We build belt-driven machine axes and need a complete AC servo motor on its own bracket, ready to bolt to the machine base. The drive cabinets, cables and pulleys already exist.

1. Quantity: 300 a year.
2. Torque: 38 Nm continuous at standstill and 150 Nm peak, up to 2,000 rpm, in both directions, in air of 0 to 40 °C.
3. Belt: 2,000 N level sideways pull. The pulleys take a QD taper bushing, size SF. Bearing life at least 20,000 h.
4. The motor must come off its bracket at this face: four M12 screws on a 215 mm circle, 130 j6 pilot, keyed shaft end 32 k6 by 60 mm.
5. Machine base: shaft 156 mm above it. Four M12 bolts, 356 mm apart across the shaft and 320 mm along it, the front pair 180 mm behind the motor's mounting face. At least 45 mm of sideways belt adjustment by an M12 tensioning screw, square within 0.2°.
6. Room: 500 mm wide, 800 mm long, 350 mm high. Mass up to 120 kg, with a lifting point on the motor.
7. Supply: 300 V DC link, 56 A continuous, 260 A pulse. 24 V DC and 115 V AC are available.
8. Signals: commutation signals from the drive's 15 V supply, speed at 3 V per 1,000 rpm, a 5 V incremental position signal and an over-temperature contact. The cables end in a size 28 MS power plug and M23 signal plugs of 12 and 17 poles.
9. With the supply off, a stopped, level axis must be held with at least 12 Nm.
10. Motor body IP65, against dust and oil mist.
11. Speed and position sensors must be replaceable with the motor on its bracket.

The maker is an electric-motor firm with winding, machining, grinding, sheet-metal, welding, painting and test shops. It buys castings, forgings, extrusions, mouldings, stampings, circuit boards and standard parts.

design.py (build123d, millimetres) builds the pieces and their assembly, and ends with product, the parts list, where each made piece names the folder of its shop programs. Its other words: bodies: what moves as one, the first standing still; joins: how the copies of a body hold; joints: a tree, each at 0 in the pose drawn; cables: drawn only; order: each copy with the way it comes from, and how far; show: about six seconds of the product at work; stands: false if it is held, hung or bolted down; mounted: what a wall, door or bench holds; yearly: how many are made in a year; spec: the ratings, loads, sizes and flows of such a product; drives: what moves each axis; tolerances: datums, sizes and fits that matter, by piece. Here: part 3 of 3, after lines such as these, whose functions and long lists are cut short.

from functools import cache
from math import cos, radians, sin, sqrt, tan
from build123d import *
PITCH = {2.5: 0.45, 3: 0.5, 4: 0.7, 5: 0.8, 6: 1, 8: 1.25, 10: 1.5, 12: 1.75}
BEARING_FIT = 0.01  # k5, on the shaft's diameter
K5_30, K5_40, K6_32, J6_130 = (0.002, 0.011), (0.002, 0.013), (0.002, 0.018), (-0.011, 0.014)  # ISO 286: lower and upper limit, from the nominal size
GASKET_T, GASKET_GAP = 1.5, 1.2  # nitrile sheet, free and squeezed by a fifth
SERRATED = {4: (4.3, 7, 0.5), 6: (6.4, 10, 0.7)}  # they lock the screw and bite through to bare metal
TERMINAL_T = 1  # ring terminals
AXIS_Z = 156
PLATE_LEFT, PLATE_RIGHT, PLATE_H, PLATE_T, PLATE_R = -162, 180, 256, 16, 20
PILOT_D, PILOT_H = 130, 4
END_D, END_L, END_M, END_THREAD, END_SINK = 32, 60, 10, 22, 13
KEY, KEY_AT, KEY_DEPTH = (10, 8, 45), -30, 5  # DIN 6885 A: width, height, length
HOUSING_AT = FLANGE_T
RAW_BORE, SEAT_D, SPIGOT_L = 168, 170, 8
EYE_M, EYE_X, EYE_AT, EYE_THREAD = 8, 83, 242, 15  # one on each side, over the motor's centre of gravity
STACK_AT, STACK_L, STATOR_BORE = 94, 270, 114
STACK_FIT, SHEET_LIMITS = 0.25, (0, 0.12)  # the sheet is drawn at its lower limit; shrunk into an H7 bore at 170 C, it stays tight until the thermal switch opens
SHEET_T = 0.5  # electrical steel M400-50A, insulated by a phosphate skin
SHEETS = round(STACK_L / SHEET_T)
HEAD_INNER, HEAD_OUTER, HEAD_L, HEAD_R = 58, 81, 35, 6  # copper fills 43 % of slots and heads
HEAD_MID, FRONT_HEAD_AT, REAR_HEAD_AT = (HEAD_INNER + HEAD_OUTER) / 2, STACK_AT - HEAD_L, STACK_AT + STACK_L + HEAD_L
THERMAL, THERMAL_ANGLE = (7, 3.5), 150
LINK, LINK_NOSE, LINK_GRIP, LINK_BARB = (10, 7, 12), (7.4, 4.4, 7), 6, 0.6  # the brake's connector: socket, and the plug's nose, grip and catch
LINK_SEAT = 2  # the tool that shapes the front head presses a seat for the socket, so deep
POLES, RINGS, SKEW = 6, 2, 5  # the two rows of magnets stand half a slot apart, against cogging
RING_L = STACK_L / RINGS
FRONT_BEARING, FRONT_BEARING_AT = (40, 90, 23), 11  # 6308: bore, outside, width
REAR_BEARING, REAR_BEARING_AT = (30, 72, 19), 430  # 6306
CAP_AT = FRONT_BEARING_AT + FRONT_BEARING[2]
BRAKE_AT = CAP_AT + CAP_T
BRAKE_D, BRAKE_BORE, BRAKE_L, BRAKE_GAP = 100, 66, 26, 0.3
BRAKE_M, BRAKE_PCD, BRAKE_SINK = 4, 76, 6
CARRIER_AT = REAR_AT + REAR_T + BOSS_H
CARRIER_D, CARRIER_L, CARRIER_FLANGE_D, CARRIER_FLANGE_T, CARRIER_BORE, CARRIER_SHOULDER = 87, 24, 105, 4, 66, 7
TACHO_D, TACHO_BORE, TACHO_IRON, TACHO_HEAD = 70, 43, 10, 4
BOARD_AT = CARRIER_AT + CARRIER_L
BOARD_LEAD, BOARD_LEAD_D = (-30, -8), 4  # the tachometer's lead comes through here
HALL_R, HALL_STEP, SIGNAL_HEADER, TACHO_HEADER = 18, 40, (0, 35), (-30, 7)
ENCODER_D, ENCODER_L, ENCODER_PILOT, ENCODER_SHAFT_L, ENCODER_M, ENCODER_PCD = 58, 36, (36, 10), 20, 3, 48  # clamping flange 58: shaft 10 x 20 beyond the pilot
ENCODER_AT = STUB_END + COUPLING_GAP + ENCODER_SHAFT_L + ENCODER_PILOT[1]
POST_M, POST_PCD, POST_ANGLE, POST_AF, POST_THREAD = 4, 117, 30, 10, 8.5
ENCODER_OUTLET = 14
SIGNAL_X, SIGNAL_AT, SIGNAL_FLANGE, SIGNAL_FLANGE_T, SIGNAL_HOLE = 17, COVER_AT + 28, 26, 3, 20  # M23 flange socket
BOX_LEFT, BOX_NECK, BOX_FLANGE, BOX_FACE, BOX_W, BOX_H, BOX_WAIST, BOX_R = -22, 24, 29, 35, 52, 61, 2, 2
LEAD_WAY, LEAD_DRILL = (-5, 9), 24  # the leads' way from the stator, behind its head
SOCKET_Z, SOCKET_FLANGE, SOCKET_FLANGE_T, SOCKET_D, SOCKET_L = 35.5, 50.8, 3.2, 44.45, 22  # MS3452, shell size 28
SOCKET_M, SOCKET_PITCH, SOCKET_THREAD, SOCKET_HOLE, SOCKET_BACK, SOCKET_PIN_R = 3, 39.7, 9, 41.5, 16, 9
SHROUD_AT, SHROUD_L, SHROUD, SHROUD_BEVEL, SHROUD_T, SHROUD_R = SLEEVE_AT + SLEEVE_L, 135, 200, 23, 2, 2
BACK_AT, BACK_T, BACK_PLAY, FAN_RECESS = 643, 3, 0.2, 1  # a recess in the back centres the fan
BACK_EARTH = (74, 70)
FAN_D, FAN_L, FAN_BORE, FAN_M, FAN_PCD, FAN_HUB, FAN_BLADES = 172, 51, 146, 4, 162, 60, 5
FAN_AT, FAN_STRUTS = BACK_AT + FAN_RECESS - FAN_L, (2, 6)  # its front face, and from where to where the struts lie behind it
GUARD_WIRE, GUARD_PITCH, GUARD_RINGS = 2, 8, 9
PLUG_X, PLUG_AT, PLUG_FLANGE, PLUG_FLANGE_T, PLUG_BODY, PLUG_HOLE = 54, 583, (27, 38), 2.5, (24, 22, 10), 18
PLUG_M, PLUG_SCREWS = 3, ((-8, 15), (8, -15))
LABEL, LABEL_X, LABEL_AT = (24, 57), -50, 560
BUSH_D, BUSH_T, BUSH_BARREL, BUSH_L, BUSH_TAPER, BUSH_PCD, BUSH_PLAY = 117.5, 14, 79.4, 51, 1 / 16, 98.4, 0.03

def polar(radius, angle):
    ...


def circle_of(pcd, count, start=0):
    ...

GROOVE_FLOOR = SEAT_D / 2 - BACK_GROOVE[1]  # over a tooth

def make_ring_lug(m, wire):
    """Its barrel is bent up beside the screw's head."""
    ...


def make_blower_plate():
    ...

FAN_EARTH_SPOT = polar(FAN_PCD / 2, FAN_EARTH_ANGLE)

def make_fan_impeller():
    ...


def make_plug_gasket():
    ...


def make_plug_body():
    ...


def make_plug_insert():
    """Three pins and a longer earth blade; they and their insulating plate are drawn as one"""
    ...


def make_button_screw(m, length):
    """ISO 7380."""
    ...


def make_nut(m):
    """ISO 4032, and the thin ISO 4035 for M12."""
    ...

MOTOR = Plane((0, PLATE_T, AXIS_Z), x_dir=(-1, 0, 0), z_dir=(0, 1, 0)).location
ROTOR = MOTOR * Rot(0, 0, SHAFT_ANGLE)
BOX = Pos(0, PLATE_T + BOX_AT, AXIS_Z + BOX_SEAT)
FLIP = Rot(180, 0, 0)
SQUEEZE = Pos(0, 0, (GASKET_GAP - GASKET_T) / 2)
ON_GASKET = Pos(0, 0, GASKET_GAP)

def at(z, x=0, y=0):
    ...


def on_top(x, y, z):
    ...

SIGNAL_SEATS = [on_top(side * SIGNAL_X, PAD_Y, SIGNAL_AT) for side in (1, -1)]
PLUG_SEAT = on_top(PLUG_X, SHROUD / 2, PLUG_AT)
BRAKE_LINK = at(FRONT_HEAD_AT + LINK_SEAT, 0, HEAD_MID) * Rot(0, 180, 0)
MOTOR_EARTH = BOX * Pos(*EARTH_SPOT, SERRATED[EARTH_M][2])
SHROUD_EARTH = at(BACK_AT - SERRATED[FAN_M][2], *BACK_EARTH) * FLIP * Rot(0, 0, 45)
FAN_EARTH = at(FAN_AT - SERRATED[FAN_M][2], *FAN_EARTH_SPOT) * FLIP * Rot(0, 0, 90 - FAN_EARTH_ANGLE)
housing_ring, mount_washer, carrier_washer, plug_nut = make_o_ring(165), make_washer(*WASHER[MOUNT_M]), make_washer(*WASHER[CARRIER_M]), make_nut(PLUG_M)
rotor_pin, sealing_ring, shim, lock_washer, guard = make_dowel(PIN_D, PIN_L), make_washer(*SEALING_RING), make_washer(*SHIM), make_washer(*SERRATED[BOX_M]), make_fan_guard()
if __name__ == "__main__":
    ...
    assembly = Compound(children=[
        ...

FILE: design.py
        at(FAN_AT) * make_fan_impeller(),  # Fan impeller-1
        at(BACK_AT + BACK_T) * guard,  # Fan guard-1
        at(FAN_AT) * FLIP * guard,  # Fan guard-2
        *[at(FAN_AT - GUARD_WIRE, *p) * FLIP * make_button_screw(FAN_M, 8) for p in circle_of(FAN_PCD, 4)],  # Guard screw
        *[at(BACK_AT + BACK_T + GUARD_WIRE, *p) * lock_washer for p in circle_of(FAN_PCD, 4)],  # Fan washer
        *[at(BACK_AT + BACK_T + GUARD_WIRE + SERRATED[FAN_M][2], *p) * make_button_screw(FAN_M, 12) for p in circle_of(FAN_PCD, 4)],  # Fan screw
        FAN_EARTH * Pos(0, 0, -SERRATED[FAN_M][2]) * lock_washer,  # Fan earth washer-1
        FAN_EARTH * make_ring_lug(FAN_M, 2.5),  # Fan earth lug-1
        FAN_EARTH * Pos(0, 0, TERMINAL_T) * make_button_screw(FAN_M, 8),  # Fan earth screw-1
        at(BACK_AT + BACK_T, *BACK_EARTH) * make_button_screw(FAN_M, 10),  # Shroud earth screw-1
        at(BACK_AT, *BACK_EARTH) * FLIP * lock_washer,  # Shroud earth washer-1
        SHROUD_EARTH * make_ring_lug(FAN_M, 2.5),  # Shroud earth lug-1
        SHROUD_EARTH * Pos(0, 0, TERMINAL_T) * Rot(0, 0, 30) * make_nut(FAN_M),  # Shroud earth nut-1
        PLUG_SEAT * SQUEEZE * make_plug_gasket(),  # Plug gasket-1
        PLUG_SEAT * ON_GASKET * make_plug_body(),  # Blower plug-1
        PLUG_SEAT * ON_GASKET * Pos(0, 0, PLUG_BODY[2]) * make_plug_insert(),  # Blower plug pins-1
        *[PLUG_SEAT * ON_GASKET * Pos(*p, PLUG_FLANGE_T) * make_button_screw(PLUG_M, 10) for p in PLUG_SCREWS],  # Plug screw
        *[PLUG_SEAT * Pos(*p, -SHROUD_T) * FLIP * plug_nut for p in PLUG_SCREWS],  # Plug nut
        on_top(LABEL_X, SHROUD / 2, LABEL_AT) * make_blower_plate(),  # Blower plate-1
    ])


# ================================================================ product
def made(folder, material, finish, **more):
    return {"folder": folder, "material": material, "finish": finish, **more}


def bought(name, material, finish, grams, **more):
    return {"bought": name, "material": material, "finish": finish, "grams": grams, **more}


def thread(m, start, end, male=False):
    return {"male": male, "d": m, "pitch": PITCH[m], "from": list(start), "to": list(end)}


def held(diameter, z, limits, drawn_over=0):
    """A diameter round Z that is held to a class or to limits; it may be drawn so much over its nominal size."""
    return {"at": [0, -(diameter + drawn_over) / 2, z], "size": limits if isinstance(limits, str) else [round(v - drawn_over, 3) for v in limits]}


def copies(name, count, first=1):
    return [f"{name}-{k}" for k in range(first, first + count)]


def put(names, way=None, travel=None, **more):
    step = {"put": [names] if isinstance(names, str) else names, **more}
    return {**step, "from": way, "travel": travel} if way else step


def via(place, point=(0, 0, 0), way=(0, 0, 1)):
    """A cable's point and direction, given in the coordinates of that place."""
    start = (place * Pos(*point)).position
    return ["frame", [round(v, 2) for v in start], [round(v, 3) for v in ((place * Pos(*point) * Pos(*way)).position - start).normalized()]]


def cable(d, colour, *through):
    return {"d": d, "finish": f"{colour} plastic", "through": list(through)}


FRONT, REAR, ABOVE, BELOW, LEFT, RIGHT, ASLANT = [0, -1, 0], [0, 1, 0], [0, 0, 1], [0, 0, -1], [-1, 0, 0], [1, 0, 0], [-0.707, 0, 0.707]
KEY_SIDE = via(ROTOR, way=(1, 0, 0))[2]
BLUE, BLACK = "#00a6f0 paint", "#16171a paint"
BRAKE = "permanent-magnet holding brake 14 Nm, 24 V DC 18 W"
TACHO = "frameless brushless tachometer, 6 poles, 3 V per 1000 rpm"
ENCODER = "incremental encoder 58 mm with clamping flange, 5 V, shaft 10"
FAN = "axial fan 172 x 51 with external-rotor motor, 115 V AC 30 W, thermally protected"
PLUG = "appliance plug 3 poles and earth, 250 V 10 A"
PIN_X = BOX_FACE + GASKET_GAP - SOCKET_BACK  # the back of the power socket's grommet
SIGNAL_END = (0, 0, GASKET_GAP - 6)
GROOVE_Y = GROOVE_FLOOR + 1

def into_box(spot, foot, pin):
    """A lead's way up through the bush, at that spot from its middle, and round to its pin of the power socket."""
    x, y = LEAD_WAY[0] + spot[0], LEAD_WAY[1] + spot[1]
    return via(BOX, (x, y, -foot)), via(BOX, (x, y, 4)), via(BOX, (PIN_X, pin[0], SOCKET_Z + pin[1]), RIGHT)


product = {
    "name": "AC servo motor 112 D with blower, on a belt-drive bracket",
    "yearly": 300,
    "pieces": {
        "Face plate": made("face_plate", "mild steel S235", BLUE),
        "Foot": made("foot", "mild steel S235", BLUE),
        "Gusset": made("gusset", "mild steel S235", BLUE),
        "Jack lug": made("jack_lug", "mild steel S235", BLUE),
        "Housing": made("housing", "aluminium 6063-T6", BLACK),
        "Front shield": made("front_shield", "aluminium A356", BLACK),
        "Rear shield": made("rear_shield", "aluminium A356", BLACK),
        "Bearing cap": made("bearing_cap", "free-cutting steel 11SMnPb30", "blackened steel"),
        "Lamination": made("lamination", "electrical steel M400-50A", "steel"),
        "Shaft": made("shaft", "steel C45", "steel"),
        "Rotor ring": made("rotor_ring", "structural steel S355", "steel"),
        "Rotor end plate": made("rotor_end_plate", "aluminium 6061-T6", "aluminium"),
        "Tacho carrier": made("tacho_carrier", "aluminium 6061-T6", "aluminium"),
        "Hall board": made("hall_board", "FR4", "green plastic"),
        "Encoder plate": made("encoder_plate", "aluminium 5052-H32", "aluminium"),
        "Post": made("post", "free-cutting steel 11SMnPb30", "blackened steel"),
        "Feedback cover": made("feedback_cover", "aluminium A356", BLACK),
        "Power box": made("power_box", "aluminium A356", BLACK),
        "Box lid": made("box_lid", "aluminium A356", BLACK),
        "Box gasket": made("box_gasket", "rubber NBR", "black rubber"),
        "Lid gasket": made("lid_gasket", "rubber NBR", "black rubber"),
        "Socket gasket": made("socket_gasket", "rubber NBR", "black rubber"),
        "Signal gasket": made("signal_gasket", "rubber NBR", "black rubber"),
        "Plug gasket": made("plug_gasket", "rubber NBR", "#8a5a48 rubber"),
        "Sleeve left": made("sleeve_left", "aluminium 5052-H32", BLACK),
        "Sleeve right": made("sleeve_right", "aluminium 5052-H32", BLACK),
        "Sleeve strap": made("sleeve_strap", "aluminium 5052-H32", BLACK),
        "Shroud top": made("shroud_top", "aluminium 5052-H32", BLACK),
        "Shroud bottom": made("shroud_bottom", "aluminium 5052-H32", BLACK),
        "Shroud back": made("shroud_back", "aluminium 5052-H32", BLACK),
        "Closing plate": made("closing_plate", "aluminium 5052-H32", BLACK),
        "Rating plate": made("rating_plate", "aluminium 5052-H32", "aluminium"),
        "Blower plate": made("blower_plate", "aluminium 5052-H32", "aluminium"),

        "Winding": bought("enamelled copper wire 9 x 1.2 mm, class F, wound in with slot liners and wedges, and impregnated", "copper", "copper", 9500),
        "Thermal switch": bought("bimetal thermal switch 155 C, 250 V 2.5 A", "brass", "white plastic", 0.7),
        "Magnet": bought("ferrite arc magnet 112 x 82 x 135, Y28H-2, 0.38 T, 390 kA/m", "ferrite", "#3a3a3e plastic", 440),
        "Rotor band": bought("glass-fibre banding tape in epoxy, 0.4 thick", "glass fibre", "#c9c39a plastic", 75, flexible=True),
        "Front bearing inner ring": bought("ball bearing 6308-2RS, 40 x 90 x 23", "bearing steel 100Cr6", "steel", 200),
        "Front bearing outer ring": bought("ball bearing 6308-2RS, 40 x 90 x 23", "bearing steel 100Cr6", "steel", 430),
        "Rear bearing inner ring": bought("ball bearing 6306-2RS, 30 x 72 x 19", "bearing steel 100Cr6", "steel", 110),
        "Rear bearing outer ring": bought("ball bearing 6306-2RS, 30 x 72 x 19", "bearing steel 100Cr6", "steel", 240),
        "Circlip": bought("circlip DIN 471 40 x 1.75", "spring steel", "blackened steel", 6, flexible=True),
        "Brake circlip": bought("circlip DIN 471 48 x 1.75", "spring steel", "blackened steel", 8, flexible=True),
        "Brake shim": bought("shim rings DIN 988 48 x 60, made up to 0.5", "spring steel", "steel", 4),
        "Sealing ring": bought("sealing ring DIN 7603 A 5 x 9 x 1", "aluminium", "aluminium", 0.1),
        "Lead bush": bought("flanged insulating bush 22 x 24 x 11", "PA6-GF30", "black plastic", 1),
        "Box washer": bought("serrated safety washer S 4, 4.3 x 7 x 0.5", "spring steel", "zinc steel", 0.1),
        "Shroud earth washer": bought("serrated safety washer S 4, 4.3 x 7 x 0.5", "spring steel", "zinc steel", 0.1),
        "Fan earth washer": bought("serrated safety washer S 4, 4.3 x 7 x 0.5", "spring steel", "zinc steel", 0.1),
        "Fan washer": bought("serrated safety washer S 4, 4.3 x 7 x 0.5", "spring steel", "zinc steel", 0.1),
        "Blower washer": bought("serrated safety washer S 4, 4.3 x 7 x 0.5", "spring steel", "zinc steel", 0.1),
        "Motor earth washer": bought("serrated safety washer S 6, 6.4 x 10 x 0.7", "spring steel", "zinc steel", 0.2),
        "Rotor pin": {"bought": "ISO2338 4x8"},
        "Box dowel": {"bought": "ISO2338 3x8"},
        "Closing dowel": {"bought": "ISO2338 3x8"},
        "Wave washer": bought("wave washer 61 x 71 x 0.6 for bearing preload, 4.5 high, 180 N at 3", "spring steel", "blackened steel", 5, flexible=True),
        "Shaft seal": bought("radial shaft seal DIN 3760 40 x 52 x 7, FKM", "rubber FKM", "#5a3a2a rubber", 12),
        "Housing O-ring": {"bought": "ORING 165x2.5"},
        "Cover O-ring": {"bought": "ORING 135x2.5"},
        "Brake body": bought(BRAKE, "steel", "zinc steel", 800, threads=[thread(BRAKE_M, (*p, 0), (*p, 8)) for p in circle_of(BRAKE_PCD, 4, 45)]),
        "Brake armature": bought(BRAKE, "steel", "zinc steel", 450),
        "Brake socket": bought("keyed wire-to-wire socket, 2 poles, 3 A, 200 C", "PPS-GF40", "white plastic", 1),
        "Brake plug": bought("keyed wire-to-wire plug with latch, 2 poles, 3 A, 200 C", "PPS-GF40", "white plastic", 1),
        "Brake key": bought("parallel key DIN 6885 A 8 x 7 x 18", "steel C45", "steel", 7),
        "Shaft key": bought("parallel key DIN 6885 A 10 x 8 x 45", "steel C45", "steel", 27),
        "Taper bushing": bought("QD taper bushing SF, bore 32 with keyway", "steel", "blackened steel", 2100, threads=[thread(8, (BUSH_D / 2, 0, -BUSH_T / 2), (END_D / 2 + 4.5, 0, -BUSH_T / 2))]),
        "Tacho stator": bought(TACHO, "steel", "copper", 230),
        "Tacho rotor": bought(TACHO, "steel", "#3a3a3e plastic", 120),
        "Encoder case": bought(ENCODER, "aluminium", "aluminium", 230, threads=[thread(ENCODER_M, (*p, 0), (*p, 7)) for p in circle_of(ENCODER_PCD, 3, POST_ANGLE)]),
        "Encoder shaft": bought(ENCODER, "stainless steel 304", "steel", 20),
        "Coupling": bought("bellows coupling 22 x 28 with clamp hubs, bores 10", "stainless steel 304", "steel", 22),
        "Buffer": bought("flanged anti-vibration bush 5 x 8 x 11, 60 Shore A", "rubber EPDM", "black rubber", 0.2),
        "Buffer washer": bought("large washer ISO 7093 3.2 x 9 x 0.8", "steel", "zinc steel", 0.35),
        "Signal socket": bought("flange socket M23, 12 poles, IP67", "brass", "nickel", 35),
        "Encoder socket": bought("flange socket M23, 17 poles, IP67", "brass", "nickel", 35),
        "Power socket": bought("flange socket MS3452 size 28, rear-release crimp pins, 4 of size 8 for 10 mm2, 73 A, and 4 of size 16, sealed", "aluminium", "nickel", 110),
        "Motor earth lug": bought("ring terminal M6, 10 mm2", "copper", "tin", 1.6),
        "Shroud earth lug": bought("ring terminal M4, 1 mm2", "copper", "tin", 0.55),
        "Fan earth lug": bought("ring terminal M4, 1 mm2", "copper", "tin", 0.55),
        "Fan frame": bought(FAN, "aluminium", BLACK, 700, threads=[*(thread(FAN_M, (*p, a), (*p, b)) for a, b in ((FAN_L, FAN_L - 7), (0, 7)) for p in circle_of(FAN_PCD, 4)),
                                                                   thread(FAN_M, (*FAN_EARTH_SPOT, 0), (*FAN_EARTH_SPOT, 7))]),
        "Fan impeller": bought(FAN, "steel", BLACK, 250),
        "Fan guard": bought("wire finger guard for a 172 fan", "steel", "zinc steel", 70),
        "Blower plug": bought(PLUG, "PA6-GF30", "black plastic", 12),
        "Blower plug pins": bought(PLUG, "brass", "brass", 4),
        "Eye bolt": bought("eye bolt DIN 580 M8", "steel", "blackened steel", 60, threads=[thread(EYE_M, (0, 0, 0), (0, 0, -13), True)]),
        "Rivet": bought("round-head grooved pin ISO 8746 2.5 x 5", "steel", "blackened steel", 0.3),
        "Mounting screw": {"bought": "ISO4762 M12x35", "finish": "blackened steel"},
        "Mounting washer": {"bought": "ISO7089 M12"},
        "Front screw": {"bought": "ISO4762 M8x25", "finish": "blackened steel"},
        "Rear screw": {"bought": "ISO4762 M8x40", "finish": "blackened steel"},
        "Cap screw": {"bought": "ISO4762 M5x40", "finish": "blackened steel"},
        "Brake screw": {"bought": "ISO4762 M4x10"},
        "Set screw": {"bought": "ISO4026 M8x20", "finish": "blackened steel"},
        "Carrier screw": {"bought": "ISO4762 M4x12"},
        "Carrier washer": {"bought": "ISO7089 M4"},
        "Board screw": {"bought": "ISO4762 M3x8"},
        "Tacho screw": {"bought": "ISO4026 M4x10"},
        "Tacho washer": {"bought": "ISO7089 M12"},
        "Tacho nut": {"bought": "ISO4035 M12x1"},
        "Buffer screw": {"bought": "ISO4762 M3x8"},
        "Encoder screw": {"bought": "ISO4762 M3x8"},
        "Cover screw": {"bought": "ISO4762 M5x20", "finish": "blackened steel"},
        "Signal screw": {"bought": "ISO4762 M2.5x10"},
        "Box screw": {"bought": "ISO4762 M4x16", "finish": "blackened steel"},
        "Lid screw": {"bought": "ISO4762 M4x16", "finish": "blackened steel"},
        "Socket screw": {"bought": "ISO7380 M3x12", "finish": "blackened steel"},
        "Motor earth screw": {"bought": "ISO4762 M6x12", "finish": "zinc steel"},
        "Shroud screw": {"bought": "ISO7380 M4x10", "finish": "blackened steel"},
        "Blower screw": {"bought": "ISO7380 M4x10", "finish": "blackened steel"},
        "Closing screw": {"bought": "ISO7380 M4x10", "finish": "blackened steel"},
        "Fan screw": {"bought": "ISO7380 M4x12", "finish": "zinc steel"},
        "Fan earth screw": {"bought": "ISO7380 M4x8", "finish": "zinc steel"},
        "Guard screw": {"bought": "ISO7380 M4x8"},
        "Shroud earth screw": {"bought": "ISO7380 M4x10"},
        "Shroud earth nut": {"bought": "ISO4032 M4"},
        "Plug screw": {"bought": "ISO7380 M3x10"},
        "Plug nut": {"bought": "ISO4032 M3"},
    },
    "bodies": {
        "frame": ["Face plate-1"],
        "rotor": ["Shaft-1", *copies("Rotor ring", RINGS), *copies("Magnet", RINGS * POLES), *copies("Rotor end plate", 2), "Rotor band-1", "Brake key-1", "Brake armature-1", "Circlip-1",
                  *copies("Brake shim", 2), "Brake circlip-1", *copies("Rotor pin", 3), "Tacho washer-1", "Tacho nut-1",
                  "Front bearing inner ring-1", "Rear bearing inner ring-1", "Shaft key-1", "Taper bushing-1", "Set screw-1", "Tacho rotor-1", "Coupling-1", "Encoder shaft-1"],
        "impeller": ["Fan impeller-1"],
    },
    "joins": [
        # screws and nuts without a serrated washer are set with medium thread locker
        # MAG fillets on the bracket; TIG seams on the shroud
        *[[piece, other, "weld"] for piece in ("Gusset-1", "Gusset-2", "Jack lug-1") for other in ("Face plate-1", "Foot-1")],
        ["Face plate-1", "Foot-1", "weld"],
        ["Sleeve left-1", "Sleeve right-1", "weld"], ["Sleeve strap-1", "Sleeve left-1", "weld"], ["Sleeve strap-2", "Sleeve right-1", "weld"],
        ["Shroud top-1", "Shroud bottom-1", "weld"], ["Shroud back-1", "Shroud top-1", "weld"], ["Shroud back-1", "Shroud bottom-1", "weld"],
        # the stack is shrunk into the warm housing; the impregnating resin bonds thermal switch, brake socket, winding and every sheet, of which only the first is listed
        *[[sheet, "Housing-1", "press"] for sheet in copies("Lamination", SHEETS)],
        ["Winding-1", "Lamination-1", "glue"], ["Thermal switch-1", "Winding-1", "glue"], ["Brake socket-1", "Winding-1", "glue"],
        ["Brake plug-1", "Brake socket-1", "snap"],
        *[[pin, "Shaft-1", "press"] for pin in copies("Rotor pin", 3)],
        *[[pin, piece, "press"] for first, piece in ((1, "Housing-1"), (3, "Power box-1")) for pin in copies("Box dowel", 2, first)],
        *[[pin, "Feedback cover-1", "press"] for pin in copies("Closing dowel", 2)],
        # rings, end plates and bearings are warmed and shrunk on
        *[[piece, "Shaft-1", "press"] for piece in (*copies("Rotor ring", RINGS), *copies("Rotor end plate", 2), "Brake armature-1", "Front bearing inner ring-1", "Rear bearing inner ring-1")],
        *[[f"Magnet-{k + 1}", f"Rotor ring-{k // POLES + 1}", "glue"] for k in range(RINGS * POLES)],
        ["Rotor band-1", "Rotor end plate-1", "glue"],  # it cures onto both plates and all magnets
        ["Shaft seal-1", "Front shield-1", "press"],
        ["Coupling-1", "Shaft-1", "clamp"], ["Coupling-1", "Encoder shaft-1", "clamp"],
        *[[rivet, "Housing-1", "press"] for rivet in copies("Rivet", 2)],
        ["Blower plate-1", "Shroud top-1", "glue"],
    ],
    "joints": [
        {"name": "shaft", "type": "hinge", "on": "frame", "moves": "rotor", "at": [0, PLATE_T + FRONT_BEARING_AT + FRONT_BEARING[2] / 2, AXIS_Z], "axis": REAR},
        {"name": "blower", "type": "hinge", "on": "frame", "moves": "impeller", "at": [0, PLATE_T + FAN_AT + FAN_L / 2, AXIS_Z], "axis": REAR},
    ],
    "drives": [
        # 42 turns a phase give 0.76 Nm/A cold and 0.11 ohm: 38 Nm at 56 A when hot, and 150 Nm, in saturation, within the 260 A pulse; 160 V at 2000 rpm
        {"joint": "shaft", "by": ["Winding-1", "Magnet-1"], "rated": 38, "peak": 150, "speed": 12000, "brake": True},
        {"joint": "blower", "by": ["Fan frame-1", "Fan impeller-1"], "rated": 0.025, "peak": 0.035, "speed": 19200},
    ],
    # On a stop the drive brakes the motor to rest; only then its contactor opens and the 24 V drops, so that the brake closes.
    # If the mains fail, the contactor's break contacts short the winding through resistors, and a buffer holds the 24 V until the shaft stands.
    # Supply rails, all from the drive's cabinet:
    #   300 V link, 56 A (260 A pulse): drive -> power socket -> three fine-stranded leads of 10 mm2 -> winding; earth, 10 mm2, to its own M6 screw in the housing
    #   24 V DC, 0.75 A: brake output -> power socket -> flat twin lead, laid in the stack's groove before impregnation -> brake socket and plug -> brake coil
    #   24 V DC, 10 mA: the drive's thermal input -> power socket -> twin lead -> thermal switch
    #   15 V DC, 55 mA: feedback input -> right socket, 12 poles -> 9 cores -> Hall board (three sensors); 4 cores on from the board -> tachometer
    #   5 V DC, 150 mA: the controller's counter input -> left socket, 17 poles -> 8 cores -> encoder
    #   115 V AC, 0.3 A: fused blower contactor -> blower plug -> twin lead -> fan; one earth lead to the fan's frame, which bonds both guards, and one to the shroud
    # The stator's leads lie curled in its bore while it is shrunk in. Each is then bowed out through the open lid, and its pin pushed into the socket; none needs spare length.
    "cables": [
        cable(5.5, "black", via(MOTOR, (48, 52, REAR_HEAD_AT), (-0.8, 0.5, 0.3)), via(MOTOR, (28, 63, REAR_HEAD_AT + 3.5), (-1, 0.3, 0)), *into_box((-5.5, -2.5), 9, (0, SOCKET_PIN_R))),
        cable(5.5, "brown", via(MOTOR, (-40, 56, REAR_HEAD_AT), (1, 0.3, 0.3)), via(MOTOR, (-18, 63, REAR_HEAD_AT + 3.5), (1, 0.3, 0)), *into_box((5.5, -2.5), 9, (0, -SOCKET_PIN_R))),
        cable(5.5, "grey", via(MOTOR, (5, 62, REAR_HEAD_AT - 0.5), (0, 1, 1)), *into_box((0, 3.5), 9, (SOCKET_PIN_R, 0))),
        cable(4.5, "green", via(MOTOR_EARTH, (-8.45, 0, 5)), via(BOX, (PIN_X, -SOCKET_PIN_R, SOCKET_Z), RIGHT)),
        cable(1.6, "red", via(BRAKE_LINK, (0, LINK[1] / 2, LINK_SEAT + 2.5), (0, 1, 0)), via(MOTOR, (0, GROOVE_Y, FRONT_HEAD_AT + HEAD_R)), via(MOTOR, (0, GROOVE_Y, STACK_AT)),
              via(MOTOR, (0, GROOVE_Y, STACK_AT + STACK_L + 2)), via(MOTOR, (5, GROOVE_Y - 0.5, REAR_HEAD_AT - 8)), *into_box((0, -7.5), 5.5, (-8.5, -8.5))),
        cable(1.6, "red", via(BRAKE_LINK, (0, 0, LINK[2] + LINK_GRIP)), via(MOTOR, (-9, 68, CAP_AT - 1), (-1, -0.2, 0)), via(MOTOR, (-18, 65, BRAKE_AT - 2)),
              via(MOTOR, (*polar(BRAKE_D / 2, 108), BRAKE_AT + 8), (0.3, -1, 0))),
        cable(2, "white", via(MOTOR, (*polar(HEAD_MID, THERMAL_ANGLE - 3), REAR_HEAD_AT + 1.7), (0.5, 0.8, 0.2)), via(MOTOR, (-25, 65, REAR_HEAD_AT + 11), (1, 0.3, 0)),
              *into_box((6.5, 5), 11, (8.5, -8.5))),
        cable(2, "blue", via(MOTOR, (*BOARD_LEAD, CARRIER_AT + CARRIER_SHOULDER + TACHO_IRON + TACHO_HEAD / 2)), via(MOTOR, (*BOARD_LEAD, BOARD_AT + 8)),
              via(MOTOR, (BOARD_LEAD[0], (BOARD_LEAD[1] + TACHO_HEADER[1]) / 2, BOARD_AT + 15.5), (0, 1, 0)), via(MOTOR, (*TACHO_HEADER, BOARD_AT + 8), (0, 0, -1))),
        # a loop, so that the cover can be drawn back to reach the board's plug
        cable(4, "grey", via(MOTOR, (SIGNAL_HEADER[0], SIGNAL_HEADER[1] + 4, BOARD_AT + 4.5), (0, 1, 0)), via(MOTOR, (-1, 54, BOARD_AT + 20), (-0.1, 0, 1)),
              via(MOTOR, (-17, 49, BOARD_AT + 37), (-1, -0.4, 0)), via(MOTOR, (-32, 42, BOARD_AT + 20), (0.1, 0, -1)), via(SIGNAL_SEATS[1], (0, 0, -25)), via(SIGNAL_SEATS[1], SIGNAL_END)),
        cable(4, "black", via(MOTOR, (0, ENCODER_D / 2 + 4, ENCODER_AT + ENCODER_OUTLET), (0, 1, 0)), via(MOTOR, (1, 48, ENCODER_AT - 1), (0.1, 0, -1)),
              via(MOTOR, (14, 51, SIGNAL_AT + 19), (0.3, 0, -1)), via(SIGNAL_SEATS[0], (0, 0, -25)), via(SIGNAL_SEATS[0], SIGNAL_END)),
        cable(3, "black", via(PLUG_SEAT, (-3, 0, GASKET_GAP - 7), (0, 0, -1)), via(MOTOR, (PLUG_X - 1, 70, FAN_AT - 14), (0, -1, 0)), via(MOTOR, (53, 56, FAN_AT))),
        cable(2.5, "green", via(PLUG_SEAT, (4, -1.5, GASKET_GAP - 7), (0, 0, -1)), via(MOTOR, (63, 78, PLUG_AT + 16), (0.3, 0, 1)), via(SHROUD_EARTH, (-5.45, 0, 5), (0, 0, -1))),
        cable(2.5, "green", via(PLUG_SEAT, (4, 1.5, GASKET_GAP - 7), (0, 0, -1)), via(MOTOR, (67, 55, FAN_AT - 18), (0.2, -1, 0)), via(FAN_EARTH, (-5.45, 0, 5), (0, 0, -1))),
    ],
    "order": [
        {"group": "stator", "steps": [
            put("Lamination-1"),
            *[put(sheet, REAR, 10) for sheet in copies("Lamination", SHEETS - 1, 2)],
            put("Winding-1", in_place="wound"),
            put("Thermal switch-1", REAR, 15),
            put("Brake socket-1", FRONT, 15),
        ]},
        {"group": "rotor", "steps": [
            put("Shaft-1"),
            put(["Rotor pin-1", "Rotor pin-3"], KEY_SIDE, 35),
            put("Rotor end plate-1", REAR, 430),
            *[put(core, REAR, 420 - k * RING_L) for k, core in enumerate(copies("Rotor ring", RINGS))],
            *[put(copies("Magnet", POLES, 1 + k * POLES), REAR, 420 - k * RING_L) for k in range(RINGS)],
            put("Rotor pin-2", KEY_SIDE, 45),
            put("Rotor end plate-2", REAR, 155),
            put("Rotor band-1", in_place="wound"),
            put("Brake shim-1", FRONT, 150),
            put("Brake key-1", KEY_SIDE, 45),
            put(["Brake armature-1", "Brake body-1"], FRONT, 150),
            put("Brake shim-2", FRONT, 125),
            put("Brake circlip-1", FRONT, 125),
            put("Bearing cap-1", FRONT, 115),
            put(copies("Brake screw", 4), FRONT, 30),
            put(["Front bearing inner ring-1", "Front bearing outer ring-1"], FRONT, 100),
            put("Circlip-1", FRONT, 80),
            put(["Rear bearing inner ring-1", "Rear bearing outer ring-1"], REAR, 85),
        ]},
        {"group": "front shield", "steps": [
            put("Front shield-1"),
            put("Housing O-ring-1", in_place="opened"),  # O-rings are stretched over their spigots
        ]},
        {"group": "rear shield", "steps": [
            put("Rear shield-1"),
            put("Wave washer-1", FRONT, 35),
            put(["Housing O-ring-2", "Cover O-ring-1"], in_place="opened"),
        ]},
        {"group": "encoder", "steps": [
            put("Encoder plate-1"),
            put(copies("Buffer", 3), FRONT, 15),
            put(copies("Buffer", 3, 4), REAR, 15),
            put(["Encoder case-1", "Encoder shaft-1"], REAR, 40),
            put(copies("Encoder screw", 3), FRONT, 25),
            put("Coupling-1", FRONT, 20),
        ]},
        {"group": "fan", "steps": [
            put(["Fan frame-1", "Fan impeller-1"]),
            put("Fan guard-2", FRONT, 15),
            put(copies("Guard screw", 4), FRONT, 20),
            put("Fan earth washer-1", FRONT, 15),
            put("Fan earth lug-1", FRONT, 15),
            put("Fan earth screw-1", FRONT, 20),
        ]},
        {"group": "blower", "steps": [
            put("Shroud bottom-1"),
            put("Shroud top-1", ABOVE, 30),
            put("Shroud back-1", REAR, 15),
            put("Shroud earth screw-1", REAR, 20),
            put("Shroud earth washer-1", FRONT, 15),
            put("Shroud earth lug-1", FRONT, 15),
            put("Shroud earth nut-1", FRONT, 15),
            put("Plug gasket-1", ABOVE, 15),
            put(["Blower plug-1", "Blower plug pins-1"], ABOVE, 20),
            put(copies("Plug screw", 2), ABOVE, 25),
            put(copies("Plug nut", 2), BELOW, 12),
            put("@fan", FRONT, 145),
            put("Fan guard-1", REAR, 15),
            put(copies("Fan washer", 4), REAR, 15),
            put(copies("Fan screw", 4), REAR, 20),
            put("Blower plate-1", ABOVE, 20),
        ]},
        {"group": "sleeve", "steps": [
            put("Sleeve left-1"),
            put("Sleeve right-1", RIGHT, 20),
            put(copies("Sleeve strap", 2), REAR, 30),
        ]},
        {"group": "cover", "steps": [
            put("Feedback cover-1"),
            put(copies("Closing dowel", 2), ABOVE, 15),
        ]},
        {"group": "box", "steps": [
            put("Power box-1"),
            put(copies("Box dowel", 2, 3), ASLANT, 15),
        ]},
        {"group": "motor", "steps": [
            put("Housing-1"),
            put(copies("Box dowel", 2), ABOVE, 15),
            put("@stator", REAR, 400),
            put("Lead bush-1", ABOVE, 15),
            put("@rear shield", REAR, 30),
            put(copies("Rear screw", 4), REAR, 55),
            put("@rotor", FRONT, 500),
            put("Brake plug-1", FRONT, 45),
            put("@front shield", FRONT, 105),  # over a guide stud in the bearing cap
            put(copies("Front screw", 4), FRONT, 45),
            put(copies("Sealing ring", 4), FRONT, 15),
            put(copies("Cap screw", 4), FRONT, 55),
            put("Shaft seal-1", FRONT, 75),
            put("Tacho carrier-1", REAR, 55),
            put(copies("Carrier washer", 3), REAR, 30),
            put(copies("Carrier screw", 3), REAR, 40),
            put(["Tacho stator-1", "Tacho rotor-1"], REAR, 45),
            put("Tacho screw-1", LEFT, 70),
            put("Tacho washer-1", REAR, 30),
            put("Tacho nut-1", REAR, 30),
            put("Hall board-1", REAR, 25),
            put(copies("Board screw", 3), REAR, 20),
            # the rotor is now held at a known electrical angle, and the carrier turned until the Hall signals switch there, and clamped
            put(copies("Post", 3), REAR, 55),
            put("@encoder", REAR, 55),
            put(copies("Buffer washer", 3), REAR, 15),
            put(copies("Buffer screw", 3), REAR, 20),
            put("@cover", REAR, 130),
            put(copies("Cover screw", 4), REAR, 30),
            put("Closing plate-1", ABOVE, 15),
            put(copies("Closing screw", 2), ABOVE, 20),
            put(copies("Signal gasket", 2), ABOVE, 25),
            put(["Signal socket-1", "Encoder socket-1"], ABOVE, 30),
            put(copies("Signal screw", 8), ABOVE, 30),
            put("Motor earth washer-1", ABOVE, 15),
            put("Motor earth lug-1", ABOVE, 15),
            put("Motor earth washer-2", ABOVE, 15),
            put("Motor earth screw-1", ABOVE, 25),
            put("Box gasket-1", ABOVE, 15),
            put("@box", ABOVE, 20),
            put(copies("Box washer", 4), ABOVE, 60),
            put(copies("Box screw", 4), ABOVE, 70),
            put("Socket gasket-1", RIGHT, 20),
            put("Power socket-1", RIGHT, 30),
            put(copies("Socket screw", 4), RIGHT, 35),
            put("Lid gasket-1", ASLANT, 20),
            put("Box lid-1", ASLANT, 20),
            put(copies("Lid screw", 2), ASLANT, 35),
            put("@sleeve", REAR, 275),
            put(copies("Shroud screw", 2), ABOVE, 20),
            put("Shroud screw-3", LEFT, 20),
            put("Shroud screw-4", RIGHT, 20),
            put("@blower", REAR, 80),  # all the room there is behind it in the machine
            *[put([f"{piece}-{k}" for k in pair], way, 20) for piece in ("Blower washer", "Blower screw") for way, pair in ((LEFT, (1, 3)), (RIGHT, (2, 4)))],
            put("Rating plate-1", ABOVE, 15),
            put(copies("Rivet", 2), ABOVE, 15),
            put(copies("Eye bolt", 2), ABOVE, 50),
        ]},
        put("Foot-1"),
        put("Face plate-1", FRONT, 30),
        put(copies("Gusset", 2), REAR, 30),
        put("Jack lug-1", RIGHT, 30),
        put("@motor", REAR, 620),
        *[put([f"{piece}-{k}" for k in pair], path=[[0, 45, 0], [side * 32, 0, 0], [0, 0, 210]])
          for piece in ("Mounting washer", "Mounting screw") for side, pair in ((-1, (1, 4)), (1, (2, 3)))],
        put("Shaft key-1", KEY_SIDE, 20),
        put("Taper bushing-1", FRONT, 55),
        put("Set screw-1", KEY_SIDE, 45),
    ],
    "show": [
        {"move": {"blower": 720}, "seconds": 0.8},
        {"move": {"shaft": 360, "blower": 2160}, "seconds": 1.6},
        {"move": {"shaft": 270, "blower": 2880}, "seconds": 0.8},
        {"move": {"shaft": 540, "blower": 3960}, "seconds": 1.2},
        {"move": {"shaft": 0, "blower": 5400}, "seconds": 1.8},
    ],
    "tolerances": {
        "Lamination": {"features": [held(SEAT_D + STACK_FIT, SHEET_T / 2, SHEET_LIMITS)]},
        "Housing": {"features": [held(SEAT_D, STACK_AT - HOUSING_AT + STACK_L / 2, "H7")]},
        "Shaft": {"features": [held(END_D, KEY_AT, K6_32, BEARING_FIT),
                               held(FRONT_BEARING[0], FRONT_BEARING_AT + FRONT_BEARING[2] / 2, K5_40, BEARING_FIT),
                               held(REAR_BEARING[0], REAR_BEARING_AT + REAR_BEARING[2] / 2, K5_30, BEARING_FIT)]},
        "Front shield": {"features": [held(PILOT_D, -PILOT_H / 2, J6_130), held(FRONT_BEARING[1], FRONT_BEARING_AT + FRONT_BEARING[2] / 2, "H7")]},
    },
    "stands": False,
    "mounted": ["Foot-1"],
    "spec": {
        "grams": 100000,
        "mates": [["Front shield-1", "PCD 215"]],
        "volts": 300,
        "ip": 65,  # the motor's body; the blower stands outside it
        "loads": [{"joint": "shaft", "newton_metres": 38}, {"on": "Taper bushing-1", "newtons": 2000, "way": [-1, 0, 0]}],
    },
}
